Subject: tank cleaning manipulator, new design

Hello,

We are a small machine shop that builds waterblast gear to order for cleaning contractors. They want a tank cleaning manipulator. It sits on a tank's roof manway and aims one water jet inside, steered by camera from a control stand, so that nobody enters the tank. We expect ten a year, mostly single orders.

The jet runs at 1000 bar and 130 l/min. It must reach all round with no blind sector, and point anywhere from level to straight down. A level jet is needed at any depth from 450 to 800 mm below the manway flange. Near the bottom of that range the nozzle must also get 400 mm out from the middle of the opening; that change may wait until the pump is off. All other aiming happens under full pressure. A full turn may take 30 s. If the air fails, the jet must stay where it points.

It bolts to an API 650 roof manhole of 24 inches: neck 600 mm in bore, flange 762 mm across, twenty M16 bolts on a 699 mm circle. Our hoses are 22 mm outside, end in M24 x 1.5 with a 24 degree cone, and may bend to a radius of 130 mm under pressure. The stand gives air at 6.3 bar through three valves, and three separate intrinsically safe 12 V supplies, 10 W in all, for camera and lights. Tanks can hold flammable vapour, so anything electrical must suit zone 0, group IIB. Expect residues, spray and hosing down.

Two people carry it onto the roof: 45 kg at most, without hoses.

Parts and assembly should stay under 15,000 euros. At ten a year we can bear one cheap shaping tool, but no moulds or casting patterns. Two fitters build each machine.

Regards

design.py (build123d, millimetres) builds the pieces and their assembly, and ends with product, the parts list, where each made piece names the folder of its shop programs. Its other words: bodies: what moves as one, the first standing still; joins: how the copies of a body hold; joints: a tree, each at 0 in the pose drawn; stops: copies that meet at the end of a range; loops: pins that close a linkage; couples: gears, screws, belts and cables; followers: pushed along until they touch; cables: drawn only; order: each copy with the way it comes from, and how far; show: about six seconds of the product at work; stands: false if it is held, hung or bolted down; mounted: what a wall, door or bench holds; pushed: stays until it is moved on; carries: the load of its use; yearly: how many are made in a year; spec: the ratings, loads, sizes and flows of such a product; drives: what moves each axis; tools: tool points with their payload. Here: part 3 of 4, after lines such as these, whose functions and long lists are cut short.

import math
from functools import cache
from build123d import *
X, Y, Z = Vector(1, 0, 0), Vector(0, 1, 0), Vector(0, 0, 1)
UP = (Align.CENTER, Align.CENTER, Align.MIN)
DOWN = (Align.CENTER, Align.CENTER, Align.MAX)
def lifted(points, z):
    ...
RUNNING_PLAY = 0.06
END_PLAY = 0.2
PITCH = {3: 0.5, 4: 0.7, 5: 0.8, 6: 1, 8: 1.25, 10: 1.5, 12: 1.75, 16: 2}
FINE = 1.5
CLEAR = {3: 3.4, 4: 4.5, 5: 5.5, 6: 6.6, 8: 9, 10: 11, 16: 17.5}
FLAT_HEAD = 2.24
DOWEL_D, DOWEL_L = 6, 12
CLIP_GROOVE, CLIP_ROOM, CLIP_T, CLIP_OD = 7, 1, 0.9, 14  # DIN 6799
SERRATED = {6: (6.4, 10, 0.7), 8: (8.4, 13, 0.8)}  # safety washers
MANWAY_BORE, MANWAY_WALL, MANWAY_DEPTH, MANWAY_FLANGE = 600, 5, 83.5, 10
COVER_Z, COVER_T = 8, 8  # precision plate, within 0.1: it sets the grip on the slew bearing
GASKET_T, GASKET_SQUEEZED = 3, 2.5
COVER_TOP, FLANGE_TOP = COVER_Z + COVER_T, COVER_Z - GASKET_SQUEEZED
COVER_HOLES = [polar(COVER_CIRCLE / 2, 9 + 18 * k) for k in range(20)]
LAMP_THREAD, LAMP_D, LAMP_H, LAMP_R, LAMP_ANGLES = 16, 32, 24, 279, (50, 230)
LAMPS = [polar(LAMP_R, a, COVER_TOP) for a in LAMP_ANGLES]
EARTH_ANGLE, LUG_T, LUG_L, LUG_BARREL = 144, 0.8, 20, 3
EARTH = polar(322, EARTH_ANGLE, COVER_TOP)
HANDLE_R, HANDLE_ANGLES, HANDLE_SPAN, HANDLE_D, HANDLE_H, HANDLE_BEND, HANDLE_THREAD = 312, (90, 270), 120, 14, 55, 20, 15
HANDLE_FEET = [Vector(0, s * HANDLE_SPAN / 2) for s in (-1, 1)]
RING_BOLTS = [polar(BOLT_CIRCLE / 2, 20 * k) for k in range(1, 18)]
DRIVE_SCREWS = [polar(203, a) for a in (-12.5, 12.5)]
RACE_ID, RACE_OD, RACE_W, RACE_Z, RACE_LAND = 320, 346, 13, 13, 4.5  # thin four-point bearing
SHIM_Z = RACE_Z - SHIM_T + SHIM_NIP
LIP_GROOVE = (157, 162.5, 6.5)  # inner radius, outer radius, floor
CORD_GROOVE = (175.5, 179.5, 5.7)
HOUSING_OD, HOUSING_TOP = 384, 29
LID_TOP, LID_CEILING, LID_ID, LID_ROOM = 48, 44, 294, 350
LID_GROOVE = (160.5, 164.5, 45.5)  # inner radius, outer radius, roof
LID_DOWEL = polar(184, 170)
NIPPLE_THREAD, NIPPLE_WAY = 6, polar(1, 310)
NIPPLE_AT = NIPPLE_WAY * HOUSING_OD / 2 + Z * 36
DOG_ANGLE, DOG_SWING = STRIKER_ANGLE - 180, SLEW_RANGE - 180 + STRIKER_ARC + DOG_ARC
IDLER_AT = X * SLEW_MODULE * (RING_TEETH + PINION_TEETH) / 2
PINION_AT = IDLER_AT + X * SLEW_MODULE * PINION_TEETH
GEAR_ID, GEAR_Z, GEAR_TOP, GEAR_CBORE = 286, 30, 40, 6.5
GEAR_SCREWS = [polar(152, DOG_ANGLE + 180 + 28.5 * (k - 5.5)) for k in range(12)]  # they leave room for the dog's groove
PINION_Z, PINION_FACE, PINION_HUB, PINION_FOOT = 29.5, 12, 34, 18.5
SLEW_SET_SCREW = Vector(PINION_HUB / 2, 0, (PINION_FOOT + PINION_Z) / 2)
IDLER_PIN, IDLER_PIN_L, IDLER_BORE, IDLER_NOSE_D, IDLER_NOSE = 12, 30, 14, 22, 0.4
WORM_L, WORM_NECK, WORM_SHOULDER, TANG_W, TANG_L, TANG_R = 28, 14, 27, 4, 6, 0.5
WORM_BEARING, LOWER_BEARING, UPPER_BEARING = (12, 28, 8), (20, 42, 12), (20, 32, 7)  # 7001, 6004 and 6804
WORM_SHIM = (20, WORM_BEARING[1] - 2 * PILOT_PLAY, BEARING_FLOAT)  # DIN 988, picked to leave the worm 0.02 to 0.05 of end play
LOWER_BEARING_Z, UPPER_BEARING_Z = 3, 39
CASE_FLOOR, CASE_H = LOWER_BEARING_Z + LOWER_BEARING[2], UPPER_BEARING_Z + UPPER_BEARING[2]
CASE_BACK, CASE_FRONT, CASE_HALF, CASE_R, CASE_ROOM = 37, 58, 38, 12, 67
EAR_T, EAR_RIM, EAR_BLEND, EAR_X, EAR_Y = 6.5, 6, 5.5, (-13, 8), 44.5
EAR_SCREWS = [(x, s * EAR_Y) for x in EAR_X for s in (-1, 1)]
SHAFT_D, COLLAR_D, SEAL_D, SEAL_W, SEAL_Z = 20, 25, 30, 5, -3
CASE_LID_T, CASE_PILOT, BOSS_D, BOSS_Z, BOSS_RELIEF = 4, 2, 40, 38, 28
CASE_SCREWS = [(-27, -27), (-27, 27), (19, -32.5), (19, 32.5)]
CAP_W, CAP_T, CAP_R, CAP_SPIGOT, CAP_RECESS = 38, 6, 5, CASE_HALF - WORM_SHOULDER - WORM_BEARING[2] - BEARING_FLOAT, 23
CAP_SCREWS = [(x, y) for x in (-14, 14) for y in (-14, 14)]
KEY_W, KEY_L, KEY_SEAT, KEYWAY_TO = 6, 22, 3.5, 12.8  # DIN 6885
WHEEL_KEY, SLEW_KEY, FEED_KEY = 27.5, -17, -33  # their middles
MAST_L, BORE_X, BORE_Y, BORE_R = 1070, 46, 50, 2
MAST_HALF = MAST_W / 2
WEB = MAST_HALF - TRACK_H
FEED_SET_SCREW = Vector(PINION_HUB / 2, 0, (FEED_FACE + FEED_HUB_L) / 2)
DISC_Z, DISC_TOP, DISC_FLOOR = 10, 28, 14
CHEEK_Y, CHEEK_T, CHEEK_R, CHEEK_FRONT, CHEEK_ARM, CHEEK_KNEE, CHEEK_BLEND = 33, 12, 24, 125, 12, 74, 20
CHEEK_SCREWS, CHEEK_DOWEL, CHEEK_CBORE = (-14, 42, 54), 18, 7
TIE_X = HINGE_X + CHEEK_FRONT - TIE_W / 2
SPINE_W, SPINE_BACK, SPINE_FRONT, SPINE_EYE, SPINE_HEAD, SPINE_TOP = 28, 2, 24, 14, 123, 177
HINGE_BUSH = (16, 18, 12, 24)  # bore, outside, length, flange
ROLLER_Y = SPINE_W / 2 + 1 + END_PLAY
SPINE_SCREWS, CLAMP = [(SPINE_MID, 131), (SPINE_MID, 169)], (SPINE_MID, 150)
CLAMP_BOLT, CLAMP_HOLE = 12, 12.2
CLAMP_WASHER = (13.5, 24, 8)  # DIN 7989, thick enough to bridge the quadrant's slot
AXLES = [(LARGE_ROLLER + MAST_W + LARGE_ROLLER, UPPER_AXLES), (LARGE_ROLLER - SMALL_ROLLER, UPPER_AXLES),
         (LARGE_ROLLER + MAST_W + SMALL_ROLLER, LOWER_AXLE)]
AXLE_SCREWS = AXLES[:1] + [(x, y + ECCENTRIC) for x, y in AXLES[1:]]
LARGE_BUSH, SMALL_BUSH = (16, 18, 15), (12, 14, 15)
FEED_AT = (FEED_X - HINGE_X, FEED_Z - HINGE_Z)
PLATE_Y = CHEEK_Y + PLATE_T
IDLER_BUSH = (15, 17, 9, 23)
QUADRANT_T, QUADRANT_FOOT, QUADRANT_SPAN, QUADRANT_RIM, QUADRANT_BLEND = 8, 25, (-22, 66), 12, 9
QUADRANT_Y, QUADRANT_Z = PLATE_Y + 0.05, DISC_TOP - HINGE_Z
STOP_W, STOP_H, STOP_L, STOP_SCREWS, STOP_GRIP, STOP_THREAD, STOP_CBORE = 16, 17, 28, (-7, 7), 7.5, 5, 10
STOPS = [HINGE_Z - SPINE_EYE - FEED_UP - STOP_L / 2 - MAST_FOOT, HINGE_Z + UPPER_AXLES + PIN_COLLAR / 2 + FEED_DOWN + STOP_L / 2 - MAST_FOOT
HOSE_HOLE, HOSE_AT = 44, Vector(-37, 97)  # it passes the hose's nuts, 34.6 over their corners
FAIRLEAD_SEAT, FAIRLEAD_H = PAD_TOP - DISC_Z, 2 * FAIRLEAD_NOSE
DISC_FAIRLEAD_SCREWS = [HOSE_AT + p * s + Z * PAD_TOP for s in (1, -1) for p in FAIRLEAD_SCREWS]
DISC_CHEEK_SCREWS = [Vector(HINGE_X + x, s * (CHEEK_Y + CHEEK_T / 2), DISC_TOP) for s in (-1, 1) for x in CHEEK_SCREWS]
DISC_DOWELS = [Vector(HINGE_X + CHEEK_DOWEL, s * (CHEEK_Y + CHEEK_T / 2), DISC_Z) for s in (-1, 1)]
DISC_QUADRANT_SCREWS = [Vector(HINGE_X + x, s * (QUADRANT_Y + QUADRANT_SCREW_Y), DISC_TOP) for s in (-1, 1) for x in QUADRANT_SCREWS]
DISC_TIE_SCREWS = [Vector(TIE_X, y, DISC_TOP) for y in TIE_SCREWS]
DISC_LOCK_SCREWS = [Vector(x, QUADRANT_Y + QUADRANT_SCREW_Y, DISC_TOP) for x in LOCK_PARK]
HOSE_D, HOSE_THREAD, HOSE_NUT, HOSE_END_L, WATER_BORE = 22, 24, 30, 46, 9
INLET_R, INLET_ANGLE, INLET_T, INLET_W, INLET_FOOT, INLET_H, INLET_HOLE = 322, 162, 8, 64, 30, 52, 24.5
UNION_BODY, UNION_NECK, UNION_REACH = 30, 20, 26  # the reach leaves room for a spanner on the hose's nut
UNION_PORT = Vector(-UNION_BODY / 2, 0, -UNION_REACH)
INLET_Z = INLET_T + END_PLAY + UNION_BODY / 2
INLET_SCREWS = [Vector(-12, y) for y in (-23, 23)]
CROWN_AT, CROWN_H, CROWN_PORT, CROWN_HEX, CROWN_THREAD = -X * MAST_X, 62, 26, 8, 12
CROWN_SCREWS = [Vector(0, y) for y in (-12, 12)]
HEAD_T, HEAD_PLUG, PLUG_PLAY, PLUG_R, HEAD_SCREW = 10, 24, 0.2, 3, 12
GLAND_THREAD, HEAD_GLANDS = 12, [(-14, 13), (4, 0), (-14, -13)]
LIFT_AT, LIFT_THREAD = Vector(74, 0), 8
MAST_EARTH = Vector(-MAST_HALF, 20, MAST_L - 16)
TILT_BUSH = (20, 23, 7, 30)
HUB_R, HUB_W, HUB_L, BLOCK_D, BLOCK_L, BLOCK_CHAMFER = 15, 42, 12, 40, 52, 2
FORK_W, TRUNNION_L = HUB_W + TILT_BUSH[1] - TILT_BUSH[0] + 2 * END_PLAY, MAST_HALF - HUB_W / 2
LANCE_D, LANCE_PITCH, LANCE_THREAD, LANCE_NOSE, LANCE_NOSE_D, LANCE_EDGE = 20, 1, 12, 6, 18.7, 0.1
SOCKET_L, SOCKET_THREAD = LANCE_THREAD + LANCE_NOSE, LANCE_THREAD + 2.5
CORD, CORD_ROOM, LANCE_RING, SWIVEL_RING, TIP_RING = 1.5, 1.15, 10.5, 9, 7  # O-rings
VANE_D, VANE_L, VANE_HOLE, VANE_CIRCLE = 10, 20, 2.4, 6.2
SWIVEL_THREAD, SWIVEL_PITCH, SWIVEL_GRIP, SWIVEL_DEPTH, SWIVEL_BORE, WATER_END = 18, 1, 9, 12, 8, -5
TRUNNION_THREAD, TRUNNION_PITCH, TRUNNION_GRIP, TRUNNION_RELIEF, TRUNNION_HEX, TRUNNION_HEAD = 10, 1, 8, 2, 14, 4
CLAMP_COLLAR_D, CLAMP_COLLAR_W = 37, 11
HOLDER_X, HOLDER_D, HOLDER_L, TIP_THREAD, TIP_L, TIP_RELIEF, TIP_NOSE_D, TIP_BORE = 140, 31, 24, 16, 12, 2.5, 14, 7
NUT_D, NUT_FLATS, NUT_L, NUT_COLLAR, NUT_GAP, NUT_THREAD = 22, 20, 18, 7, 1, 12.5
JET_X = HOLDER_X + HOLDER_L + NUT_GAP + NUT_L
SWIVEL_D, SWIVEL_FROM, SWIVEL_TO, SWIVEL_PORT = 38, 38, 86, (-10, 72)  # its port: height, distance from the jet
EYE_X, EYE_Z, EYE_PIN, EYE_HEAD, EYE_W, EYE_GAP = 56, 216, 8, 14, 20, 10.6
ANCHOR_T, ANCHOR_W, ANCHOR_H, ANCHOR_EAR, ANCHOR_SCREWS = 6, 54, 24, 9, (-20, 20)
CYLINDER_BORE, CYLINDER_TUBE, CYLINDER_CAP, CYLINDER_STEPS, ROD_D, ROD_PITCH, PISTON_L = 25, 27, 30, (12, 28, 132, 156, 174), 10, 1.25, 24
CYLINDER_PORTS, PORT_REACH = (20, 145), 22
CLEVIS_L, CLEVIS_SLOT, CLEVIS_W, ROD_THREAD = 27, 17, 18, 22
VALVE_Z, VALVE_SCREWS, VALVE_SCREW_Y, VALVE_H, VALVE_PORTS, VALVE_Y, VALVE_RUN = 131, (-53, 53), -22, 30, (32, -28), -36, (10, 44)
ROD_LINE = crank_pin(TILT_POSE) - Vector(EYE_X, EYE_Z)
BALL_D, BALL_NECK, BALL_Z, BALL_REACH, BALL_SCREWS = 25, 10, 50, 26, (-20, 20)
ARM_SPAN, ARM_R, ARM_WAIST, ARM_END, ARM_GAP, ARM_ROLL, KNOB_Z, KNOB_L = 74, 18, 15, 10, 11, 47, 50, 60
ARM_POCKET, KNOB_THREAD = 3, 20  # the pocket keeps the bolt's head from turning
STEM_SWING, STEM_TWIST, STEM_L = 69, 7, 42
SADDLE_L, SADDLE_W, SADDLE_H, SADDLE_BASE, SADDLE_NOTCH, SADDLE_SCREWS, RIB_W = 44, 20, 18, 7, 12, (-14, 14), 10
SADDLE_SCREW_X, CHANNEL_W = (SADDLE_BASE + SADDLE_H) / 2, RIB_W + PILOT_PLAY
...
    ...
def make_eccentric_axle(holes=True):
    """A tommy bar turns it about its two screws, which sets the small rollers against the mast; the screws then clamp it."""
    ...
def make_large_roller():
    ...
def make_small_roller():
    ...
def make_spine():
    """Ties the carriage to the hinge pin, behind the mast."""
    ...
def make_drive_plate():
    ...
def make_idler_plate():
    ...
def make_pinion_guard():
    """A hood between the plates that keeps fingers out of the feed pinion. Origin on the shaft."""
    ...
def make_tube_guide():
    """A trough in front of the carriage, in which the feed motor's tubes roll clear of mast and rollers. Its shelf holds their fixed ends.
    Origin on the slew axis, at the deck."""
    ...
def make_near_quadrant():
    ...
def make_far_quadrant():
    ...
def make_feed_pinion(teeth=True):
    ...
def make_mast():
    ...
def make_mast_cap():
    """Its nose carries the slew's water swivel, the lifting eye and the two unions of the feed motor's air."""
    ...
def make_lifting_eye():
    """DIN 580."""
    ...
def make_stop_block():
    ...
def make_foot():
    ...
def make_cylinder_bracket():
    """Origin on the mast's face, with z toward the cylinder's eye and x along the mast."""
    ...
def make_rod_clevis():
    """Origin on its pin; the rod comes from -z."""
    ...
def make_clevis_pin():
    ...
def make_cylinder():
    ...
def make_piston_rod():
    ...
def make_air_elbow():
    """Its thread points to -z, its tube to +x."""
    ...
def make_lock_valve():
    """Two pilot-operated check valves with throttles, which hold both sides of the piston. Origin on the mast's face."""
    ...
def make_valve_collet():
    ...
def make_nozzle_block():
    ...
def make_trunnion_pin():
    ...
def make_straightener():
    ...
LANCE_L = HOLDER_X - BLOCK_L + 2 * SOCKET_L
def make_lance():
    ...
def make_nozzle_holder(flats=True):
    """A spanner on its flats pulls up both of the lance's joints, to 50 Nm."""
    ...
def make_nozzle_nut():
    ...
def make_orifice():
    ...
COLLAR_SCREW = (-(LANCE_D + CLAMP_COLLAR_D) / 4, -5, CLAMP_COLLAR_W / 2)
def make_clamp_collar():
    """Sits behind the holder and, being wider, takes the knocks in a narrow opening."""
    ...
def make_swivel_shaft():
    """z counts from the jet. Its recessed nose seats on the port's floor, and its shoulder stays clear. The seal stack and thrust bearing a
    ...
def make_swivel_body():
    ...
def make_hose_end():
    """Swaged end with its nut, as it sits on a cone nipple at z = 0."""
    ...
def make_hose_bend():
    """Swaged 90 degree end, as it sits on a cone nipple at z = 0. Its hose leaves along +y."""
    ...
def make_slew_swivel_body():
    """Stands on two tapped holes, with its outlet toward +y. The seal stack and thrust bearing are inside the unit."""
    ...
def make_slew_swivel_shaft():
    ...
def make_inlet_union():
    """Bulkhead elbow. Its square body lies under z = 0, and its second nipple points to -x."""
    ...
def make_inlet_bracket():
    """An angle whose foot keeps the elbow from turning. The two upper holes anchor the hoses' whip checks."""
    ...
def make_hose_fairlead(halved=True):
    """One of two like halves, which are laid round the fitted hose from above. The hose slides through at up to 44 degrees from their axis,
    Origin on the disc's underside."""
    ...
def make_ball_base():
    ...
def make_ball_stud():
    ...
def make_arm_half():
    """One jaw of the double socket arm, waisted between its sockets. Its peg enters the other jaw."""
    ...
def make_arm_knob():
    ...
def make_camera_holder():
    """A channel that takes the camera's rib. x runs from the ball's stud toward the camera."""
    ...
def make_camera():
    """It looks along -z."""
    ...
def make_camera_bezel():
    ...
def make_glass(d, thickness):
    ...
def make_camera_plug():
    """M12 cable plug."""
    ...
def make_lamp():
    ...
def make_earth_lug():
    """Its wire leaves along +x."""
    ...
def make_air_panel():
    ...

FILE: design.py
def make_air_union(tube):
    with BuildPart() as part:
        extrude(hexagon(17), 4)
        revolve(sleeve(0, UNION_THREAD, -UNION_STEM, UNION_HEAD), Axis.Z)
        with Locations((0, 0, UNION_HEAD)):
            hole(tube + 0.1, UNION_STEM + UNION_HEAD)
    return part.part


def make_hose_strap():
    """As it lies round the jumper hose and its six lines."""
    with BuildPart() as part:
        with BuildSketch():
            with BuildSketch(mode=Mode.PRIVATE) as lines:
                RegularPolygon(BUNDLE_R, len(BUNDLE_ANGLES), rotation=min(BUNDLE_ANGLES.values()))
            for reach, mode in ((STRAP_GRIP + STRAP_T, Mode.ADD), (STRAP_GRIP, Mode.SUBTRACT)):
                add(offset(lines.sketch, reach, mode=Mode.PRIVATE), mode=mode)
        extrude(amount=STRAP_W / 2, both=True)
    return part.part


def box_outline(z=0):
    with BuildSketch(Plane.XY.offset(z)) as sketch:
        RectangleRounded(BOX_X, BOX_Y, BOX_CORNER)
    return sketch.sketch


def box_room(z=0):
    with BuildSketch(Plane.XY.offset(z)) as sketch:
        RectangleRounded(BOX_X - 2 * BOX_WALL, BOX_Y - 2 * BOX_WALL, BOX_POCKET_R)
    return sketch.sketch


def make_junction_box():
    with BuildPart() as part:
        extrude(box_outline(), BOX_H)
        with BuildSketch() as ears:
            add(box_outline())
            with Locations((BOX_EARS[0].X, 0)):
                SlotCenterToCenter(BOX_EARS[1].Y - BOX_EARS[0].Y, BOX_EAR_W, rotation=90)
            fillet(corners_at(ears, *((p.X + s * BOX_EAR_W / 2, math.copysign(BOX_Y / 2, p.Y)) for p in BOX_EARS for s in (-1, 1))), 4.5)
        extrude(amount=BOX_FLOOR)
        extrude(box_room(BOX_FLOOR), BOX_H, mode=Mode.SUBTRACT)
        with Locations(*lifted(BOARD_SCREWS, BOARD_Z)):
            Cylinder(POST_D / 2, BOARD_Z - BOX_FLOOR, align=DOWN)
            tapped(3, 5.5)
        with Locations(*lifted(BOX_SCREWS, BOX_H)):
            tapped(4, 9)
        with Locations(*lifted(BOX_EARS, BOX_FLOOR)):
            hole(CLEAR[5], BOX_FLOOR)
        for point, way in BOX_PORTS:
            with Locations(*facing([point], way)):
                hole(GLAND_THREAD, BOX_WALL)
    return part.part


def make_box_gasket():
    with BuildPart() as part:
        extrude(box_outline(), BOX_GASKET_T)
        extrude(box_room(), BOX_GASKET_T, mode=Mode.SUBTRACT)
        with Locations(*lifted(BOX_SCREWS, BOX_GASKET_T)):
            hole(CLEAR[4], BOX_GASKET_T)
    return part.part


def make_box_lid():
    with BuildPart() as part:
        extrude(box_outline(), BOX_LID_T)
        with Locations(*lifted(BOX_SCREWS, BOX_LID_T)):
            hole(CLEAR[4], BOX_LID_T)
    return part.part


def make_board():
    with BuildPart() as part:
        Box(BOARD_X, BOARD_Y, BOARD_T, align=UP)
        with Locations(*lifted(BOARD_SCREWS, BOARD_T)):
            hole(BOARD_HOLE, BOARD_T)
    return part.part


def make_supply_socket():
    """M12 panel socket, keyed."""
    with BuildPart() as part:
        extrude(hexagon(16), 4)
        revolve(sleeve(0, GLAND_THREAD, -8, 15), Axis.Z)
        with Locations((0, 0, 15)):
            hole(9, 9)
        with Locations((4, 0, 6)):
            Box(2, 1.5, 8, align=UP)
        with Locations(*facing([Z * -8], -Z)):
            hole(4.6, 4)
    return part.part


# ---------------------------------------------------------------- standard parts

CAP_HEAD = {3: (5.5, 2.5), 4: (7, 3), 5: (8.5, 4), 6: (10, 5), 8: (13, 6)}
HEX_SIZES = {6: (10, 4), 12: (18, 7.5), 16: (24, 10)}
WASHERS = {3: (3.2, 7, 0.5), 5: (5.3, 10, 1), 6: (6.4, 12, 1.6), 12: (13, 24, 2.5), 16: (17, 30, 3)}


def shank(d, length):
    return outline([(0, 0), (0, -length), (d / 2 - 0.4, -length), (d / 2, 0.4 - length), (d / 2, 0)])


@cache
def make_cap_screw(d, length):
    head, key = CAP_HEAD[d]
    with BuildPart() as part:
        revolve(outline([(0, 0), (head / 2, 0), (head / 2, 0.9 * d), (head / 2 - 0.1 * d, d), (0, d)]), Axis.Z)
        revolve(shank(d, length), Axis.Z)
        extrude(hexagon(key, 0.45 * d), d, mode=Mode.SUBTRACT)
    return part.part


@cache
def make_flat_screw(d, length):
    with BuildPart() as part:
        Cone(0, FLAT_HEAD * d / 2, FLAT_HEAD * d / 2, align=DOWN)
        revolve(shank(d, length), Axis.Z)
        extrude(hexagon(d - 2), -0.44 * d, mode=Mode.SUBTRACT)
    return part.part


@cache
def make_tapping_screw():
    with BuildPart() as part:
        revolve(outline([(0, 0), (3.3, 0), (3.3, 1.7), (2.2, 2.9), (0, 2.9)]), Axis.Z)
        revolve(shank(3.5, 16), Axis.Z)
        with Locations((0, 0, 2.9)):
            Box(3.6, 0.8, 1.6, align=DOWN, mode=Mode.SUBTRACT)
            Box(0.8, 3.6, 1.6, align=DOWN, mode=Mode.SUBTRACT)
    return part.part


@cache
def make_hex_bolt(d, length):
    flats, height = HEX_SIZES[d]
    with BuildPart() as part:
        extrude(hexagon(flats), height)
        revolve(sleeve(0, flats * 1.2, 0, height, flats / 10), Axis.Z, mode=Mode.INTERSECT)
        revolve(shank(d, length), Axis.Z)
    return part.part


@cache
def make_nut(d, flats, height, collar=0):
    with BuildPart() as part:
        extrude(hexagon(flats), height)
        revolve(sleeve(0, flats * 1.2, 0, height, flats / 10 - 0.05), Axis.Z, mode=Mode.INTERSECT)
        if collar:
            revolve(sleeve(0, 0.94 * flats, 1, height + collar, 1), Axis.Z)
        with Locations((0, 0, height + collar)):
            hole(d, height + collar)
    return part.part


@cache
def make_dome_nut():
    with BuildPart() as part:
        extrude(hexagon(10), 4.8)
        Cylinder(4.75, 7.25, align=UP)
        with Locations((0, 0, 7.25)):
            Sphere(4.75)
        Cylinder(3, 8, align=UP, mode=Mode.SUBTRACT)
    return part.part


@cache
def make_ring(bore, d, width):
    with BuildPart() as part:
        Cylinder(d / 2, width, align=UP)
        Cylinder(bore / 2, width, align=UP, mode=Mode.SUBTRACT)
    return part.part


@cache
def make_flanged_bush(bore, d, length, flange, play=0):
    """The flange, as thick as the wall, lies under z = 0."""
    wall, r = (d - bore) / 2, (bore + play) / 2
    with BuildPart() as part:
        revolve(outline([(r, -wall), (flange / 2, -wall), (flange / 2, 0), (d / 2, 0), (d / 2, length - wall - 0.3), (d / 2 - 0.3, length - wall), (r, length - wall)]), Axis.Z)
    return part.part


@cache
def make_dowel(d=DOWEL_D, length=DOWEL_L):
    with BuildPart() as part:
        revolve(sleeve(0, d, 0, length, 0.6), Axis.Z)
    return part.part


def make_set_screw():
    with BuildPart() as part:
        revolve(shank(5, 6), Axis.Z)
        extrude(hexagon(2.5), -2.3, mode=Mode.SUBTRACT)
    return part.part


@cache
def make_clip():
    with BuildPart() as part:
        with BuildSketch():
            Circle(CLIP_OD / 2)
            Circle(CLIP_GROOVE / 2, mode=Mode.SUBTRACT)
            Rectangle(CLIP_OD, 0.85 * CLIP_GROOVE, align=(Align.MIN, Align.CENTER), mode=Mode.SUBTRACT)
        extrude(amount=CLIP_T)
    return part.part


def make_grease_nipple():
    with BuildPart() as part:
        extrude(hexagon(7), 3)
        revolve(outline([(0, 3), (2.4, 3), (2.4, 6), (3.25, 7), (3.25, 8), (2, 10), (0, 10)]), Axis.Z)
        revolve(shank(NIPPLE_THREAD, 5.5), Axis.Z)
    return part.part


@cache
def make_key():
    with BuildPart() as part:
        with BuildSketch(Plane.YZ.offset(SHAFT_D / 2 - KEY_SEAT)):
            SlotOverall(KEY_L, KEY_W, rotation=90)
        extrude(amount=KEY_W)
    return part.part


@cache
def make_o_ring(bore, cord):
    with BuildPart() as part:
        Torus((bore + cord) / 2, cord / 2)
    return part.part


@cache
def make_inner_ring(bore, d, width):
    return make_ring(bore, round(bore + 0.32 * (d - bore), 1), width)


@cache
def make_outer_ring(bore, d, width):
    """With its balls and its seals, which lie a little under the faces."""
    inner, land = round(bore + 0.32 * (d - bore), 1) / 2 + 0.05, d / 2 - 1.7
    with BuildPart() as part:
        revolve(outline([(inner, 0.3), (land, 0.3), (land, 0), (d / 2, 0), (d / 2, width), (land, width), (land, width - 0.3), (inner, width - 0.3)]), Axis.Z)
    return part.part


def slew_race(radius, side, play):
    # The balls are drawn as one track on the inner ring
    track, middle = (RACE_ID + RACE_OD) / 4, RACE_W / 2
    with BuildPart() as part:
        with BuildSketch(Plane.XZ):
            with Locations((radius + side * (RACE_LAND + 0.5) / 2, middle)):
                Rectangle(RACE_LAND + 0.5, RACE_W)
            with Locations((track, middle)):
                Circle(3.2 + play, mode=Mode.ADD if side > 0 else Mode.SUBTRACT)
        revolve(axis=Axis.Z)
    return part.part


def make_rim_seal():
    inner, outer, floor = LIP_GROOVE[0] + END_PLAY, *LIP_GROOVE[1:]
    with BuildPart() as part:
        revolve(outline([(inner, floor), (outer, floor), (outer, floor + 2), (inner + 2, DISC_Z + 0.5), (inner + 1, DISC_Z + 0.5), (outer - 2, floor + 1.8), (inner, floor + 1.5)]), Axis.Z)
    return part.part


def make_lid_seal():
    """Its lip runs on the ring gear's top, inside the teeth, and points toward the wet side."""
    inner, outer, roof, lip = LID_GROOVE[0] + END_PLAY, *LID_GROOVE[1:], GEAR_TOP - 0.6
    with BuildPart() as part:
        revolve(outline([(inner, roof), (inner, roof - 2), (outer - 1.8, roof - 2.3), (inner + 0.3, lip), (inner + 1.5, lip), (outer, roof - 2.5), (outer, roof)]), Axis.Z)
    return part.part


@cache
def make_gland():
    with BuildPart() as part:
        extrude(hexagon(15), 3.5)
        revolve(outline([(0, -8), (6, -8), (6, 5.5), (8.35, 5.5), (8.35, 16), (6, 22), (0, 22)]), Axis.Z)
        with Locations((0, 0, 22)):
            hole(6.5, 30)
    return part.part


# ---------------------------------------------------------------- assembly

FLIP = Rot(180, 0, 0)
SIDES = (Location(), FLIP)
ROLLER_AXES = [(0, 0), *AXLES]
ELBOW_TURNS = (-110, 110)
ELBOWS = [CYLINDER * Pos(0, CYLINDER_CAP / 2, z) * Rot(-90, 0, 0) * Rot(0, 0, turn) for z, turn in zip(CYLINDER_PORTS, ELBOW_TURNS)]
LOWER_BEARINGS, UPPER_BEARINGS = ([box * Pos(0, 0, z) for box in GEARBOXES] for z in (LOWER_BEARING_Z, UPPER_BEARING_Z))
PINIONS = [FIXED * Pos(PINION_AT), HINGE * Pos(*FEED_AT)]
IDLER = FIXED * Pos(IDLER_AT)
NIPPLE = FIXED * facing([NIPPLE_AT], NIPPLE_WAY)[0]
FAIRLEAD = BASE * Pos(HOSE_AT + Z * DISC_Z)
WORM_BEARINGS = [box * WORM * side * Pos(0, 0, WORM_SHOULDER) for box in GEARBOXES for side in SIDES]
WORM_ENDS = [[box * WORM * side * Pos(0, 0, CASE_HALF) for box in GEARBOXES] for side in SIDES]
CLEVIS_PINS = [frame * Rot(-90, 0, 0) for frame in (CYLINDER, CLEVIS)]
SWIVEL = TILT * Rot(-90, 0, 0)
COLLAR = JET * Pos(0, 0, HOLDER_X - CLAMP_COLLAR_W)
LAMP_PLACES = [FIXED * Pos(p) * Rot(0, 0, a + turn) for p, a, turn in zip(LAMPS, LAMP_ANGLES, (0, 180))]
UNION_PLACES = [PANEL * place for place in facing([(PANEL_T / 2, y, UNION_Z) for y in UNIONS], X)]

LOOP_UNIONS = [MAST * Pos(p + Z * (MAST_L + HEAD_T)) for p in HEAD_UNIONS] + [BASE * Pos(p) for p in GUIDE_UNIONS]
UNION_WALLS = [PANEL_T] * len(UNIONS) + [HEAD_T] * len(HEAD_UNIONS) + [GUIDE_SHELF] * len(GUIDE_UNIONS)
RISER = FIXED * Rot(0, 0, INLET_ANGLE)
ARCH = [RISER * Pos(ARCH_AT) * Rot(0, -45 * k, 0) * Pos(ARCH_R, 0, 0) * Rot(0, 0, 90) for k in range(5)]
STRAPS = [RISER * Pos(ARCH_LEG) * Rot(0, ARCH_SLANT, 0) * Rot(0, 0, 90), *ARCH[::2]]
BOX_PLACES = [JUNCTION * facing([point], way)[0] for point, way in BOX_PORTS]
UNION = INLET * Pos(0, 0, INLET_Z) * Rot(0, 90, 0)
HOSE_ENDS = [HOSE_PORT, UNION * Pos(UNION_PORT) * Rot(0, -90, 0), CROWN * Pos(0, 0, CROWN_H + CROWN_HEX)]
HOSE_BEND = CROWN * Pos(0, SWIVEL_D / 2, CROWN_PORT) * Rot(-90, 0, 0)
BALL_BASE = MAST * Pos(0, -MAST_HALF, BALL_Z) * SIDE
QUADRANT_OUT = QUADRANT_Y + QUADRANT_T
EARTH_SEATS = [FIXED * Pos(EARTH) * Rot(0, 0, EARTH_ANGLE + 180), MAST * Pos(MAST_EARTH) * Rot(0, -90, 0)]
EARTHS = [place * Pos(0, 0, SERRATED[6][2]) for place in EARTH_SEATS]


def screws(frame, points, way, screw, lift=0):
    return [frame * place * Pos(0, 0, lift) * screw for place in facing(points, way)]


def mast_screws(name, screw, lift=0):
    return screws(MAST, *MAST_TAPS[name][:2], screw, lift)


def each(places, piece):
    return [place * piece for place in places]


if __name__ == "__main__":
    assembly = Compound(children=[
        FIXED * make_manway(),  # Manway neck-1
        FIXED * Pos(0, 0, COVER_Z - GASKET_T) * make_cover_gasket(),  # Cover gasket-1
        FIXED * make_cover(),  # Cover-1
        *each([FIXED * place for place in HANDLES_ON_COVER], make_handle()),  # Handle
        *screws(FIXED, lifted(HANDLE_SCREWS, COVER_Z), -Z, make_flat_screw(6, 20)),  # Handle screw
        *screws(FIXED, lifted(COVER_HOLES, COVER_TOP), Z, make_ring(*WASHERS[16])),  # Flange washer
        *screws(FIXED, lifted(COVER_HOLES, COVER_TOP), Z, make_hex_bolt(16, 45), WASHERS[16][2]),  # Flange bolt
        *screws(FIXED, lifted(COVER_HOLES, FLANGE_TOP - MANWAY_FLANGE), -Z, make_nut(16, 24, 14.8)),  # Flange nut
        FIXED * make_retaining_ring(),  # Retaining ring-1
        FIXED * make_rim_seal(),  # Rim seal-1
        FIXED * Pos(0, 0, (CORD_GROOVE[2] + COVER_Z) / 2) * make_o_ring(352, 3),  # Cover O-ring-1
        FIXED * make_slew_housing(),  # Slew housing-1
        FIXED * make_slew_lid(),  # Slew lid-1
        FIXED * make_lid_seal(),  # Lid seal-1
        NIPPLE * make_grease_nipple(),  # Grease nipple-1
        FIXED * Pos(LID_DOWEL + Z * (HOUSING_TOP - DOWEL_L / 2)) * make_dowel(),  # Lid dowel-1
        *screws(FIXED, lifted(RING_BOLTS, LID_TOP), Z, make_ring(*SERRATED[6])),  # Ring washer
        *screws(FIXED, lifted(RING_BOLTS, LID_TOP), Z, make_cap_screw(6, 55), SERRATED[6][2]),  # Ring bolt
        *screws(FIXED, RING_BOLTS, -Z, make_dome_nut()),  # Dome nut
        *screws(FIXED, lifted(DRIVE_SCREWS, COVER_Z), -Z, make_flat_screw(6, 20)),  # Housing screw
        FIXED * Pos(0, 0, RACE_Z) * slew_race(RACE_OD / 2, -1, 0.02),  # Slew bearing outer-1
        FIXED * Pos(0, 0, RACE_Z) * slew_race(RACE_ID / 2, 1, 0),  # Slew bearing inner-1
        FIXED * Pos(0, 0, SHIM_Z) * make_outer_shim(),  # Outer shim-1
        FIXED * Pos(0, 0, SHIM_Z) * make_inner_shim(),  # Inner shim-1
        FIXED * Rot(0, 0, DOG_ANGLE) * make_stop_dog(),  # Stop dog-1
        BASE * make_disc(),  # Disc-1
        FIXED * make_ring_gear(),  # Ring gear-1
        *screws(FIXED, lifted(GEAR_SCREWS, GEAR_TOP - GEAR_CBORE), Z, make_cap_screw(6, 16)),  # Gear screw
        IDLER * Pos(0, 0, COVER_TOP) * make_dowel(IDLER_PIN, IDLER_PIN_L),  # Slew idler pin-1
        IDLER * make_slew_idler(),  # Slew idler-1
        IDLER * Pos(0, 0, PINION_Z) * make_ring(IDLER_PIN + RUNNING_PLAY, IDLER_BORE, PINION_FACE),  # Slew idler bush-1
        PINIONS[0] * make_slew_pinion(),  # Slew pinion-1
        *each(GEARBOXES, make_gearbox_housing()),  # Gearbox housing
        *each(GEARBOXES, make_gearbox_lid()),  # Gearbox lid
        *[s for box in GEARBOXES for s in screws(box, lifted(CASE_SCREWS, CASE_H + CASE_LID_T), Z, make_cap_screw(4, 12))],  # Gearbox lid screw
        *screws(GEARBOXES[0], EAR_SCREWS, Z, make_cap_screw(5, 35), EAR_T),  # Slew drive screw
        *screws(GEARBOXES[1], EAR_SCREWS, Z, make_cap_screw(5, 12), EAR_T),  # Feed drive screw
        *[box * Pos(0, 0, SEAL_Z) * make_ring(SHAFT_D, SEAL_D, SEAL_W) for box in GEARBOXES],  # Shaft seal
        *each(LOWER_BEARINGS, make_outer_ring(*LOWER_BEARING)),  # Shaft bearing outer
        *each(LOWER_BEARINGS, make_inner_ring(*LOWER_BEARING)),  # Shaft bearing inner
        *each(UPPER_BEARINGS, make_outer_ring(*UPPER_BEARING)),  # Lid bearing outer
        *each(UPPER_BEARINGS, make_inner_ring(*UPPER_BEARING)),  # Lid bearing inner
        GEARBOXES[0] * make_slew_shaft(),  # Slew shaft-1
        GEARBOXES[1] * make_feed_shaft(),  # Feed shaft-1
        *[box * Pos(0, 0, WHEEL_KEY) * make_key() for box in GEARBOXES],  # Wheel key
        GEARBOXES[0] * Pos(0, 0, SLEW_KEY) * make_key(),  # Slew key-1
        GEARBOXES[1] * Pos(0, 0, FEED_KEY) * make_key(),  # Feed key-1
        *each(GEARBOXES, make_worm_wheel()),  # Worm wheel
        *each(GEARBOXES, make_wheel_hub()),  # Wheel hub
        *each([box * WORM for box in GEARBOXES], make_worm()),  # Worm
        *each(WORM_BEARINGS, make_outer_ring(*WORM_BEARING)),  # Worm bearing outer
        *each(WORM_BEARINGS, make_inner_ring(*WORM_BEARING)),  # Worm bearing inner
        *[place * Pos(0, 0, WORM_BEARING[2]) * make_ring(*WORM_SHIM) for place in WORM_BEARINGS],  # Worm shim
        *each(WORM_ENDS[1], make_worm_cap()),  # Worm cap
        *each(WORM_ENDS[0], make_air_motor()),  # Air motor
        *each(WORM_ENDS[0], make_motor_rotor()),  # Motor rotor
        *[s for end in WORM_ENDS[1] for s in screws(end, lifted(CAP_SCREWS, CAP_T), Z, make_cap_screw(4, 12))],  # Worm cap screw
        *[s for end in WORM_ENDS[0] for s in screws(end, lifted(CAP_SCREWS, CAP_T), Z, make_cap_screw(4, 12))],  # Motor screw
        *each([HINGE * Pos(0, 0, s * (CHEEK_Y + CHEEK_T / 2)) for s in (1, -1)], make_cheek()),  # Cheek
        *screws(BASE, DISC_DOWELS, Z, make_dowel(), -DOWEL_L / 2),  # Cheek dowel
        *screws(BASE, DISC_CHEEK_SCREWS, Z, make_cap_screw(6, 25), -CHEEK_CBORE),  # Cheek screw
        BASE * Pos(TIE_X, 0, DISC_Z) * make_tie_bar(),  # Tie bar-1
        *screws(BASE, DISC_TIE_SCREWS, Z, make_cap_screw(4, 25)),  # Tie screw
        HINGE * make_hinge_pin(),  # Hinge pin-1
        *[HINGE * side * Pos(0, 0, CHEEK_Y + CHEEK_T) * make_ring(*WASHERS[12]) for side in SIDES],  # Hinge washer
        *[HINGE * side * Pos(0, 0, CHEEK_Y + CHEEK_T + WASHERS[12][2]) * make_nut(12, 18, 10.8, 3.6) for side in SIDES],  # Hinge nut
        HINGE * Pos(0, 0, QUADRANT_Y) * make_near_quadrant(),  # Near quadrant-1
        HINGE * Pos(0, 0, -QUADRANT_Y) * make_far_quadrant(),  # Far quadrant-1
        *screws(BASE, DISC_QUADRANT_SCREWS, Z, make_cap_screw(6, 20), QUADRANT_T),  # Quadrant screw
        *screws(BASE, DISC_LOCK_SCREWS, Z, make_cap_screw(8, 16)),  # Lock screw
        HINGE * make_spine(),  # Spine-1
        *[HINGE * side * Pos(0, 0, SPINE_W / 2) * FLIP * make_flanged_bush(*HINGE_BUSH) for side in SIDES],  # Hinge bush
        HINGE * Pos(0, 0, CHEEK_Y) * make_drive_plate(),  # Drive plate-1
        HINGE * Pos(0, 0, -CHEEK_Y) * make_idler_plate(),  # Idler plate-1
        HINGE * Pos(*FEED_AT, -PLATE_Y) * make_flanged_bush(*IDLER_BUSH, RUNNING_PLAY),  # Idler bush-1
        HINGE * Pos(*AXLES[0]) * make_axle(),  # Axle-1
        *each([HINGE * Pos(*at) for at in AXLES[1:]], make_eccentric_axle()),  # Eccentric axle
        *[s for way in (Z, -Z) for s in screws(HINGE, AXLE_SCREWS, way, make_flat_screw(6, 16), PLATE_Y)],  # Axle screw
        *[s for way in (Z, -Z) for s in screws(HINGE, SPINE_SCREWS, way, make_flat_screw(6, 20), PLATE_Y)],  # Spine screw
        *each([HINGE * Pos(*at) * side for at in ROLLER_AXES[:2] for side in SIDES], make_large_roller()),  # Large roller
        *each([HINGE * Pos(*at) * side for at in ROLLER_AXES[2:] for side in SIDES], make_small_roller()),  # Small roller
        *each([HINGE * Pos(*at) * side * Pos(0, 0, ROLLER_Y + 1) for at in ROLLER_AXES[:2] for side in SIDES], make_ring(*LARGE_BUSH)),  # Large roller bush
        *each([HINGE * Pos(*at) * side * Pos(0, 0, ROLLER_Y + 1) for at in ROLLER_AXES[2:] for side in SIDES], make_ring(*SMALL_BUSH)),  # Small roller bush
        *[HINGE * Pos(*CLAMP) * side * Pos(0, 0, QUADRANT_OUT) * make_ring(*CLAMP_WASHER) for side in SIDES],  # Clamp washer
        HINGE * Pos(*CLAMP, QUADRANT_OUT + CLAMP_WASHER[2]) * make_hex_bolt(CLAMP_BOLT, 130),  # Clamp bolt-1
        HINGE * Pos(*CLAMP, -QUADRANT_OUT - CLAMP_WASHER[2]) * FLIP * make_nut(CLAMP_BOLT, 18, 10.8),  # Clamp nut-1
        PINIONS[1] * make_feed_pinion(),  # Feed pinion-1
        *[s for hub, at in zip(PINIONS, (SLEW_SET_SCREW, FEED_SET_SCREW)) for s in screws(hub, [(SHAFT_D / 2 - KEY_SEAT + KEY_W, 0, at.Z)], X, make_set_screw(), 6)],  # Pinion set screw
        PINIONS[1] * make_pinion_guard(),  # Pinion guard-1
        *screws(HINGE, PLATE_GUARD_SCREWS, -Z, make_tapping_screw(), PLATE_Y),  # Guard screw
        BASE * make_tube_guide(),  # Tube guide-1
        *screws(HINGE, PLATE_GUIDE_SCREWS, -Z, make_ring(*WASHERS[5]), PLATE_Y + GUIDE_EAR_T),  # Guide washer
        *screws(HINGE, PLATE_GUIDE_SCREWS, -Z, make_cap_screw(5, 16), PLATE_Y + GUIDE_EAR_T + WASHERS[5][2]),  # Guide screw
        MAST * make_mast(),  # Mast-1
        MAST * Pos(0, 0, MAST_L) * make_mast_cap(),  # Mast cap-1
        *[s for name in ("head, near", "head, far") for s in mast_screws(name, make_ring(*SERRATED[6]))],  # Mast cap washer
        *[s for name in ("head, near", "head, far") for s in mast_screws(name, make_cap_screw(6, 12), SERRATED[6][2])],  # Mast cap screw
        MAST * Pos(LIFT_AT + Z * (MAST_L + HEAD_T)) * make_lifting_eye(),  # Lifting eye-1
        *screws(MAST, lifted(HEAD_GLANDS, MAST_L + HEAD_T), Z, make_gland()),  # Mast gland
        *each([MAST * Pos(-WEB, 0, z) * Rot(0, -90, 0) for z in STOPS], make_stop_block()),  # Stop block
        *mast_screws("stops", make_cap_screw(STOP_THREAD, 12), STOP_GRIP),  # Stop screw
        MAST * make_foot(),  # Foot-1
        *[s for name in ("foot, near", "foot, far") for s in mast_screws(name, make_ring(*SERRATED[8]))],  # Foot washer
        *[s for name in ("foot, near", "foot, far") for s in mast_screws(name, make_cap_screw(8, 16), SERRATED[8][2])],  # Foot screw
        *[TILT * SIDE * side * Pos(0, 0, FORK_W / 2) * make_flanged_bush(*TILT_BUSH) for side in SIDES],  # Tilt bush
        MAST * Pos(MAST_HALF, 0, EYE_Z) * Rot(0, 90, 0) * make_cylinder_bracket(),  # Cylinder bracket-1
        *mast_screws("anchor", make_cap_screw(6, 12), ANCHOR_T),  # Bracket screw
        CYLINDER * make_cylinder(),  # Cylinder-1
        CYLINDER * make_piston_rod(),  # Piston rod-1
        *each(ELBOWS, make_air_elbow()),  # Air elbow
        CLEVIS * Pos(0, 0, -CLEVIS_L) * FLIP * make_nut(ROD_D, 16, 5),  # Rod nut-1
        CLEVIS * make_rod_clevis(),  # Rod clevis-1
        *each(CLEVIS_PINS, make_clevis_pin()),  # Clevis pin
        *[pin * Pos(0, 0, EYE_W / 2 + 0.15) * make_clip() for pin in CLEVIS_PINS],  # Pin clip
        VALVE * make_lock_valve(),  # Lock valve-1
        *[s for x, way in zip(VALVE_RUN, (-X, X)) for s in screws(VALVE, [(x, VALVE_Y, z) for z in VALVE_PORTS], way, make_valve_collet())],  # Valve collet
        *mast_screws("valve", make_cap_screw(4, 35), VALVE_H),  # Valve screw
        NOZZLE * make_nozzle_block(),  # Nozzle block-1
        NOZZLE * SIDE * Pos(0, 0, HUB_W / 2) * make_trunnion_pin(),  # Trunnion pin-1
        JET * Pos(0, 0, BLOCK_L - SOCKET_L - VANE_L) * make_straightener(),  # Straightener-1
        JET * Pos(0, 0, (BLOCK_L + HOLDER_X) / 2) * make_lance(),  # Lance-1
        *[JET * Pos(0, 0, z) * make_o_ring(LANCE_RING, CORD) for z in (BLOCK_L - SOCKET_L + CORD_ROOM / 2, HOLDER_X + SOCKET_L - CORD_ROOM / 2)],  # Lance O-ring
        COLLAR * make_clamp_collar(),  # Clamp collar-1
        *screws(COLLAR, [COLLAR_SCREW], -Y, make_cap_screw(4, 16)),  # Collar screw
        JET * Pos(0, 0, HOLDER_X) * make_nozzle_holder(),  # Nozzle holder-1
        JET * Pos(0, 0, HOLDER_X + HOLDER_L + TIP_L - CORD_ROOM / 2) * make_o_ring(TIP_RING, CORD),  # Tip O-ring-1
        JET * Pos(0, 0, HOLDER_X + HOLDER_L + TIP_L) * make_orifice(),  # Orifice-1
        JET * Pos(0, 0, JET_X - NUT_L) * make_nozzle_nut(),  # Nozzle nut-1
        SWIVEL * Pos(0, 0, HUB_W / 2 - SWIVEL_DEPTH + CORD_ROOM / 2) * make_o_ring(SWIVEL_RING, CORD),  # Swivel O-ring-1
        SWIVEL * make_swivel_shaft(),  # Swivel shaft-1
        SWIVEL * make_swivel_body(),  # Swivel body-1
        *each(HOSE_ENDS, make_hose_end()),  # Hose end
        HOSE_BEND * make_hose_bend(),  # Hose bend-1
        *each([FAIRLEAD, FAIRLEAD * Rot(0, 0, 180)], make_hose_fairlead()),  # Hose fairlead
        *screws(BASE, DISC_FAIRLEAD_SCREWS, Z, make_ring(*WASHERS[3]), FAIRLEAD_H - FAIRLEAD_SEAT),  # Fairlead washer
        *screws(BASE, DISC_FAIRLEAD_SCREWS, Z, make_cap_screw(3, 8), FAIRLEAD_H - FAIRLEAD_SEAT + WASHERS[3][2]),  # Fairlead screw
        *each(STRAPS, make_hose_strap()),  # Hose strap
        CROWN * make_slew_swivel_body(),  # Slew swivel body-1
        CROWN * make_slew_swivel_shaft(),  # Slew swivel shaft-1
        *screws(CROWN, CROWN_SCREWS, -Z, make_ring(*SERRATED[6]), HEAD_T),  # Slew swivel washer
        *screws(CROWN, CROWN_SCREWS, -Z, make_cap_screw(6, 20), HEAD_T + SERRATED[6][2]),  # Slew swivel screw
        INLET * make_inlet_bracket(),  # Inlet bracket-1
        *screws(INLET, INLET_SCREWS, Z, make_cap_screw(8, 16), INLET_T),  # Inlet screw
        UNION * make_inlet_union(),  # Inlet union-1
        UNION * Pos(0, 0, INLET_T) * make_nut(HOSE_THREAD, 32, 8),  # Inlet nut-1
        BALL_BASE * make_ball_base(),  # Ball base-1
        *mast_screws("ball", make_flat_screw(5, 10), 5),  # Ball base screw
        *each([ARM * side for side in SIDES], make_arm_half()),  # Arm half
        ARM * Pos(ARM_SPAN / 2, 0, ARM_POCKET - ARM_R) * FLIP * make_hex_bolt(6, 50),  # Arm bolt-1
        ARM * Pos(ARM_SPAN / 2, 0, 0) * Rot(0, 0, -42) * make_arm_knob(),  # Arm knob-1
        STEM * Rot(0, 90, 0) * make_ball_stud(),  # Ball stud-1
        SADDLE * make_camera_holder(),  # Camera holder-1
        *screws(SADDLE, [(SADDLE_SCREW_X, SADDLE_W / 2, z) for z in SADDLE_SCREWS], Y, make_cap_screw(5, 20)),  # Camera screw
        CAMERA * make_camera(),  # Camera-1
        CAMERA * Pos(0, 0, -CAMERA_L / 2) * make_camera_bezel(),  # Camera bezel-1
        CAMERA * Pos(0, 0, 1 - CAMERA_L / 2) * make_glass(WINDOW_D, BEZEL_L - 1),  # Camera window-1
        CAMERA * Pos(0, 0, CAMERA_L / 2) * make_camera_plug(),  # Camera plug-1
        *each(LAMP_PLACES, make_lamp()),  # Lamp
        *[lamp * Pos(0, 0, -COVER_T) * make_glass(LAMP_THREAD - 3, 3) for lamp in LAMP_PLACES],  # Lamp lens
        PANEL * make_air_panel(),  # Air panel-1
        *screws(PANEL, PANEL_SCREWS, Z, make_cap_screw(5, 10), PANEL_T),  # Panel screw
        *each(UNION_PLACES[:4] + LOOP_UNIONS, make_air_union(8)),  # Motor union
        *each(UNION_PLACES[4:], make_air_union(6)),  # Tilt union
        *[place * Pos(0, 0, -wall) * FLIP * make_nut(UNION_THREAD, 17, 4) for place, wall in zip(UNION_PLACES + LOOP_UNIONS, UNION_WALLS)],  # Union nut
        JUNCTION * make_junction_box(),  # Junction box-1
        *screws(JUNCTION, BOX_EARS, Z, make_cap_screw(5, 12), BOX_FLOOR),  # Box screw
        JUNCTION * Pos(0, 0, BOARD_Z) * make_board(),  # Board-1
        *screws(JUNCTION, BOARD_SCREWS, Z, make_cap_screw(3, 6), BOARD_Z + BOARD_T),  # Board screw
        BOX_PLACES[0] * make_supply_socket(),  # Supply socket-1
        *each(BOX_PLACES[1:], make_gland()),  # Box gland
        JUNCTION * Pos(0, 0, BOX_H) * make_box_gasket(),  # Box gasket-1
        JUNCTION * Pos(0, 0, BOX_H + BOX_GASKET_T - GASKET_SQUEEZE) * make_box_lid(),  # Box lid-1
        *screws(JUNCTION, BOX_SCREWS, Z, make_cap_screw(4, 12), BOX_H + BOX_GASKET_T - GASKET_SQUEEZE + BOX_LID_T),  # Box lid screw
        *each(EARTH_SEATS, make_ring(*SERRATED[6])),  # Earth serrated washer
        *each(EARTHS, make_earth_lug()),  # Earth lug
        *[place * Pos(0, 0, LUG_T) * make_ring(*WASHERS[6]) for place in EARTHS],  # Earth washer
        *[place * Pos(0, 0, LUG_T + WASHERS[6][2]) * make_hex_bolt(6, 10) for place in EARTHS],  # Earth screw
    ])


# ---------------------------------------------------------------- product

def spot(frame, *point):
    return [round(v, 3) for v in (frame * Pos(*point)).position]


def heading(frame, way=Z):
    return [round(v, 5) for v in (frame * Pos(way)).position - frame.position]


def copies(name, *numbers):
    return [f"{name}-{k}" for k in numbers]


def several(name, count, block=0):
    return copies(name, *range(block * count + 1, (block + 1) * count + 1))


def one(*names):
    return [f"{name}-1" for name in names]


def made(folder, material, finish, **more):
    return {"folder": folder, "material": material, "finish": finish, **more}


def bought(name, finish="stainless steel", **more):
    return {"bought": name, "finish": finish, **more}


def thread(male, d, pitch, start, end):
    return {"male": male, "d": d, "pitch": pitch, "from": list(start), "to": list(end)}


def along_z(male, d, pitch, z0, z1):
    return thread(male, d, pitch, (0, 0, z0), (0, 0, z1))


# The pressure parts are cut from cold-worked 316 bar and tube, as high-pressure fittings are.
# Screws are stainless of class 70, the clamp's bolt and nut of class 80. Threads without a lock nut or safety washer are set with thread locker,
# but for those that are undone in use or hold water, which take anti-seize paste: clamp, lock screws, nozzle, hose ends, knob and flange bolts.
# Worms and slew gears run in grease, and the joints of gearboxes and slew rings take liquid sealant.
ALU, STAINLESS, HARD, BRIGHT, BLACK = "aluminium 6061-T6", "stainless steel 316", "stainless steel 420", "aluminium", "black plastic"
MOTOR = "reversible vane air motor 0.12 kW, 750 rpm, 1.6 Nm at 6.3 bar, with spring-applied brake of 3 Nm"
WHEEL_UNIT = "throated worm wheel, module 1.5, 40 teeth, for a single-start worm of 18, bronze rim on a steel hub"
THRUST_UNIT = "angular contact ball bearing 7001 A, 30 degrees, 12 x 28 x 8"
RAM = "double-acting round air cylinder, 25 bore, 78 stroke, 10 bar, with rear eye"
SWIVEL_UNIT = "high-pressure water swivel, 90 degrees, 1000 bar, 130 l/min, 2 Nm to turn"

CROWN_UNIT = "high-pressure water swivel, 90 degrees, base mounted, M24 x 1.5 both ends, 1000 bar, 130 l/min, 2 Nm to turn"
SLEW_UNIT = "stainless thin-section four-point ball bearing 320 x 346 x 13"
VALVE_UNIT = "double pilot-operated check valve with throttles, 6 mm push-in, 10 bar"
CAMERA_UNIT = "inspection camera with LED ring, Ex ia IIB for zone 0, IP68, 70 C, 12 V 4 W"
LAMP_UNIT = "LED sight lamp M16 x 1.5, Ex ia IIB for zone 0, 12 V 3 W"
PORT_ROOT = Vector(-SWIVEL_D / 2, -SWIVEL_PORT[0], SWIVEL_PORT[1])

PIECES = {
    "Cover": made("cover", ALU, BRIGHT),
    "Cover gasket": made("cover_gasket", "rubber NBR", "black rubber"),
    "Retaining ring": made("retaining_ring", ALU, BRIGHT),
    "Slew housing": made("slew_housing", ALU, BRIGHT),
    "Slew lid": made("slew_lid", ALU, BRIGHT),
    "Outer shim": made("outer_shim", "stainless steel 304", "stainless steel"),
    "Inner shim": made("inner_shim", "stainless steel 304", "stainless steel"),
    "Stop dog": made("stop_dog", STAINLESS, "stainless steel"),
    "Disc": made("disc", ALU, BRIGHT),
    "Ring gear": made("ring_gear", "aluminium 7075-T6", BRIGHT),
    "Slew idler": made("slew_idler", HARD, "stainless steel"),
    "Slew pinion": made("slew_pinion", HARD, "stainless steel"),
    "Gearbox housing": made("gearbox_housing", ALU, BRIGHT),
    "Gearbox lid": made("gearbox_lid", ALU, BRIGHT),
    "Worm cap": made("worm_cap", ALU, BRIGHT),
    "Worm": made("worm", "case-hardening steel 16MnCr5", "steel"),
    "Slew shaft": made("slew_shaft", HARD, "stainless steel"),
    "Feed shaft": made("feed_shaft", HARD, "stainless steel"),
    "Cheek": made("cheek", ALU, BRIGHT),
    "Tie bar": made("tie_bar", ALU, BRIGHT),
    "Hinge pin": made("hinge_pin", STAINLESS, "stainless steel"),
    "Near quadrant": made("near_quadrant", ALU, BRIGHT),
    "Far quadrant": made("far_quadrant", ALU, BRIGHT),
    "Spine": made("spine", ALU, BRIGHT),
    "Drive plate": made("drive_plate", ALU, BRIGHT),
    "Idler plate": made("idler_plate", ALU, BRIGHT),
    "Axle": made("axle", STAINLESS, "stainless steel"),
    "Eccentric axle": made("eccentric_axle", STAINLESS, "stainless steel"),
    "Large roller": made("large_roller", ALU, BRIGHT),
    "Small roller": made("small_roller", ALU, BRIGHT),
    "Feed pinion": made("feed_pinion", HARD, "stainless steel"),
    "Pinion guard": made("pinion_guard", "PA12", BLACK),
    "Mast": made("mast", ALU, BRIGHT),
    "Mast cap": made("mast_cap", ALU, BRIGHT),
    "Stop block": made("stop_block", STAINLESS, "stainless steel"),
    "Foot": made("foot", ALU, BRIGHT),
    "Cylinder bracket": made("cylinder_bracket", ALU, BRIGHT),
    "Rod clevis": made("rod_clevis", STAINLESS, "stainless steel"),
    "Clevis pin": made("clevis_pin", STAINLESS, "stainless steel"),
    "Nozzle block": made("nozzle_block", STAINLESS, "stainless steel", threads=[
        thread(False, LANCE_D, LANCE_PITCH, X * BLOCK_L, X * (BLOCK_L - SOCKET_THREAD)),
        thread(False, TRUNNION_THREAD, TRUNNION_PITCH, -Y * HUB_W / 2, Y * (TRUNNION_GRIP + 1.5 - HUB_W / 2))]),
    "Trunnion pin": made("trunnion_pin", STAINLESS, "stainless steel", threads=[along_z(True, TRUNNION_THREAD, TRUNNION_PITCH, -TRUNNION_RELIEF, -TRUNNION_GRIP)]),
    "Straightener": made("straightener", STAINLESS, "stainless steel"),
    "Lance": made("lance", STAINLESS, "stainless steel", threads=[along_z(True, LANCE_D, LANCE_PITCH, s * (LANCE_L / 2 - LANCE_NOSE), s * (LANCE_L / 2 - SOCKET_L - 1)) for s in (-1, 1)]),
    "Nozzle holder": made("nozzle_holder", STAINLESS, "stainless steel", threads=[
        along_z(False, LANCE_D, LANCE_PITCH, 0, SOCKET_THREAD), along_z(True, TIP_THREAD, FINE, HOLDER_L + TIP_RELIEF, HOLDER_L + TIP_L - 1)]),
    "Nozzle nut": made("nozzle_nut", STAINLESS, "stainless steel", threads=[along_z(False, TIP_THREAD, FINE, 0, NUT_THREAD)]),
    "Hose fairlead": made("hose_fairlead", "acetal (POM)", BLACK),
    "Inlet bracket": made("inlet_bracket", ALU, BRIGHT),
    "Camera holder": made("camera_holder", ALU, "black paint"),
    "Air panel": made("air_panel", "stainless steel 304", "stainless steel"),
    "Junction box": made("junction_box", ALU, BRIGHT),
    "Box gasket": made("box_gasket", "foam", "black rubber"),  # closed-cell NBR sponge, which follows the lid between its screws
    "Box lid": made("box_lid", ALU, BRIGHT),
    "Board": made("board", "FR4", "green plastic"),
    "Tube guide": made("tube_guide", "PA12", BLACK),

    "Manway neck": bought("roof manway of the tank, 24 inch", "grey paint", material="mild steel S235", prop=True),  # the tank's own, neither made nor bought
    "Slew bearing outer": bought(SLEW_UNIT, material=HARD, grams=400),
    "Slew bearing inner": bought(SLEW_UNIT, material=HARD, grams=420),
    "Rim seal": bought("axial lip seal 314 x 325 x 4", "black rubber", material="rubber FKM"),
    "Lid seal": bought("axial lip seal 321 x 329 x 6", "black rubber", material="rubber FKM"),
    "Shaft seal": bought("radial shaft seal 20 x 30 x 5", "black rubber", material="rubber FKM"),
    "Grease nipple": bought("grease nipple DIN 71412 A, M6 x 1", material=STAINLESS, threads=[along_z(True, NIPPLE_THREAD, 1, 0, -5.5)]),
    "Handle": bought("bow handle, 120 centres, M6, 1000 N", BRIGHT, material=ALU, threads=[thread(False, 6, 1, p, p + Z * HANDLE_THREAD) for p in HANDLE_FEET]),
    "Lifting eye": bought("eye bolt DIN 580 M8, 140 kg", material=STAINLESS, threads=[along_z(True, LIFT_THREAD, PITCH[LIFT_THREAD], 0, -13)]),
    "Worm wheel": bought(WHEEL_UNIT, "bronze", material="phosphor bronze"),
    "Wheel hub": bought(WHEEL_UNIT, "steel", material="steel C45"),
    # The two bearings of a worm stand face to face, and each takes its thrust one way.
    **{f"Worm bearing {ring}": bought(THRUST_UNIT, material="bearing steel 100Cr6") for ring in ("outer", "inner")},
    "Worm shim": bought("shim ring DIN 988 20 x 28 x 0.1", "steel", material="steel DC01"),
    "Slew idler bush": bought("wrapped bronze bush 12 x 14 x 12", "bronze", material="phosphor bronze"),
    "Slew idler pin": bought("hardened stainless dowel pin ISO 8734 12 x 30", material=HARD),
    "Air motor": bought(MOTOR, grams=510),
    "Motor rotor": bought(MOTOR, "steel", grams=140),
    "Cylinder": bought(RAM, grams=210, threads=[thread(False, 5, PITCH[5], (0, CYLINDER_CAP / 2, z), (0, CYLINDER_CAP / 2 - 6, z)) for z in CYLINDER_PORTS]),
    "Piston rod": bought(RAM, "chrome", grams=120, threads=[along_z(True, ROD_D, ROD_PITCH, ROD_LINE.length - CLEVIS_SLOT - ROD_THREAD, ROD_LINE.length - CLEVIS_SLOT)]),
    "Air elbow": bought("push-in swivel elbow M5, 6 mm tube", BLACK, grams=6, threads=[along_z(True, 5, PITCH[5], 0, -4)]),
    "Lock valve": bought(VALVE_UNIT, "black paint", grams=150),
    "Valve collet": bought(VALVE_UNIT, "chrome", grams=3),
    "Swivel body": bought(SWIVEL_UNIT, material=STAINLESS, grams=420, threads=[thread(True, HOSE_THREAD, FINE, PORT_ROOT, PORT_ROOT - X * 13)]),
    "Swivel shaft": bought(SWIVEL_UNIT, material=STAINLESS, grams=130, threads=[along_z(True, SWIVEL_THREAD, SWIVEL_PITCH, HUB_W / 2, HUB_W / 2 - SWIVEL_GRIP)]),
    "Hose end": bought("swaged hose end M24 x 1.5, 24 degree cone, 1000 bar", material=STAINLESS, grams=170, threads=[along_z(False, HOSE_THREAD, FINE, 2, 14)]),
    "Hose bend": bought("swaged 90 degree hose end M24 x 1.5, 24 degree cone, 1000 bar", material=STAINLESS, grams=250, threads=[along_z(False, HOSE_THREAD, FINE, 2, 14)]),
    "Slew swivel body": bought(CROWN_UNIT, material=STAINLESS, grams=460, threads=[
        thread(True, HOSE_THREAD, FINE, (0, SWIVEL_D / 2, CROWN_PORT), (0, SWIVEL_D / 2 + 13, CROWN_PORT)), *(thread(False, 6, 1, p, p + Z * CROWN_THREAD) for p in CROWN_SCREWS)]),
    "Slew swivel shaft": bought(CROWN_UNIT, material=STAINLESS, grams=150, threads=[along_z(True, HOSE_THREAD, FINE, CROWN_H + CROWN_HEX, CROWN_H + CROWN_HEX + 13)]),
    "Inlet union": bought("bulkhead elbow union M24 x 1.5, 24 degree cone, 1000 bar", material=STAINLESS, grams=310, threads=[
        along_z(True, HOSE_THREAD, FINE, 0, UNION_NECK + 13), thread(True, HOSE_THREAD, FINE, UNION_PORT, UNION_PORT - X * 13)]),
    "Inlet nut": bought("bulkhead nut M24 x 1.5", material=STAINLESS, threads=[along_z(False, HOSE_THREAD, FINE, 0, 8)]),
    "Hose strap": bought("hook-and-loop hose strap, 25 wide", BLACK, material="PA6", flexible=True),
    "Orifice": bought("carbide jet insert, 2.6 mm", "dark grey steel", material=HARD),
    "Clamp collar": bought("slit clamp collar, 20 bore", material=STAINLESS, threads=[thread(False, 4, PITCH[4], (COLLAR_SCREW[0], 0.75, COLLAR_SCREW[2]), (COLLAR_SCREW[0], 12, COLLAR_SCREW[2]))]),
    "Ball base": bought("1 inch mounting ball on a two-hole base", "black rubber", material=ALU, grams=45),
    "Ball stud": bought("1 inch mounting ball with M6 stud", "black rubber", material=ALU, grams=45, threads=[along_z(True, 6, 1, STEM_L, STEM_L + SADDLE_BASE - 1)]),
    "Arm half": bought("jaw of a double socket arm for 1 inch balls", "black paint", material="aluminium A380", grams=55),
    "Arm knob": bought("T-knob M6", "dark grey plastic", material="PA6-GF30", grams=18, threads=[along_z(False, 6, 1, ARM_R, ARM_R + KNOB_THREAD)]),
    "Camera": bought(CAMERA_UNIT, "black paint", grams=230, threads=[along_z(True, 12, 1, CAMERA_L / 2, CAMERA_L / 2 + 8)]),
    "Camera bezel": bought(CAMERA_UNIT, grams=15),
    "Camera window": bought(CAMERA_UNIT, "#8f8c84 plastic", material="glass", grams=6),
    "Camera plug": bought("M12 cable plug, A-coded, 4 poles", BLACK, grams=18, threads=[along_z(False, 12, 1, 0, 8)]),
    "Lamp": bought(LAMP_UNIT, BRIGHT, grams=75, threads=[along_z(True, LAMP_THREAD, FINE, 0, -COVER_T)]),
    "Lamp lens": bought(LAMP_UNIT, "white plastic", material="glass", grams=3),
    "Motor union": bought("push-in bulkhead union M14 x 1, 8 mm tube", "chrome", grams=22, threads=[along_z(True, UNION_THREAD, 1, 0, -UNION_STEM)]),
    "Tilt union": bought("push-in bulkhead union M14 x 1, 6 mm tube", "chrome", grams=24, threads=[along_z(True, UNION_THREAD, 1, 0, -UNION_STEM)]),
    "Union nut": bought("bulkhead nut M14 x 1", "chrome", grams=3, threads=[along_z(False, UNION_THREAD, 1, 0, 4)]),
    "Supply socket": bought("M12 panel socket, A-coded, 8 poles, 2 A", "chrome", grams=14, threads=[along_z(True, GLAND_THREAD, FINE, 0, -8)]),
    **{name: bought(size, "dark grey plastic", material="acetal (POM)") for name, size in {
        "Hinge bush": "flanged polymer bush 16 x 18 x 12", "Tilt bush": "flanged polymer bush 20 x 23 x 7", "Idler bush": "flanged polymer bush 15 x 17 x 9",
        "Large roller bush": "polymer sleeve bush 16 x 18 x 15", "Small roller bush": "polymer sleeve bush 12 x 14 x 15"}.items()},
    **{name: bought("parallel key DIN 6885 6 x 6 x 22", "steel", material="steel C45") for name in ("Wheel key", "Slew key")},
    "Feed key": bought("parallel key DIN 6885 6 x 6 x 22", material=STAINLESS),
    **{name: bought("hardened stainless dowel pin ISO 8734 6 x 12", material=HARD) for name in ("Lid dowel", "Cheek dowel")},
    **{name: bought("serrated safety washer M6, 6.4 x 10 x 0.7", material="stainless spring steel 301") for name in ("Ring washer", "Mast cap washer", "Slew swivel washer", "Earth serrated washer")},
    "Foot washer": bought("serrated safety washer M8, 8.4 x 13 x 0.8", material="stainless spring steel 301"),
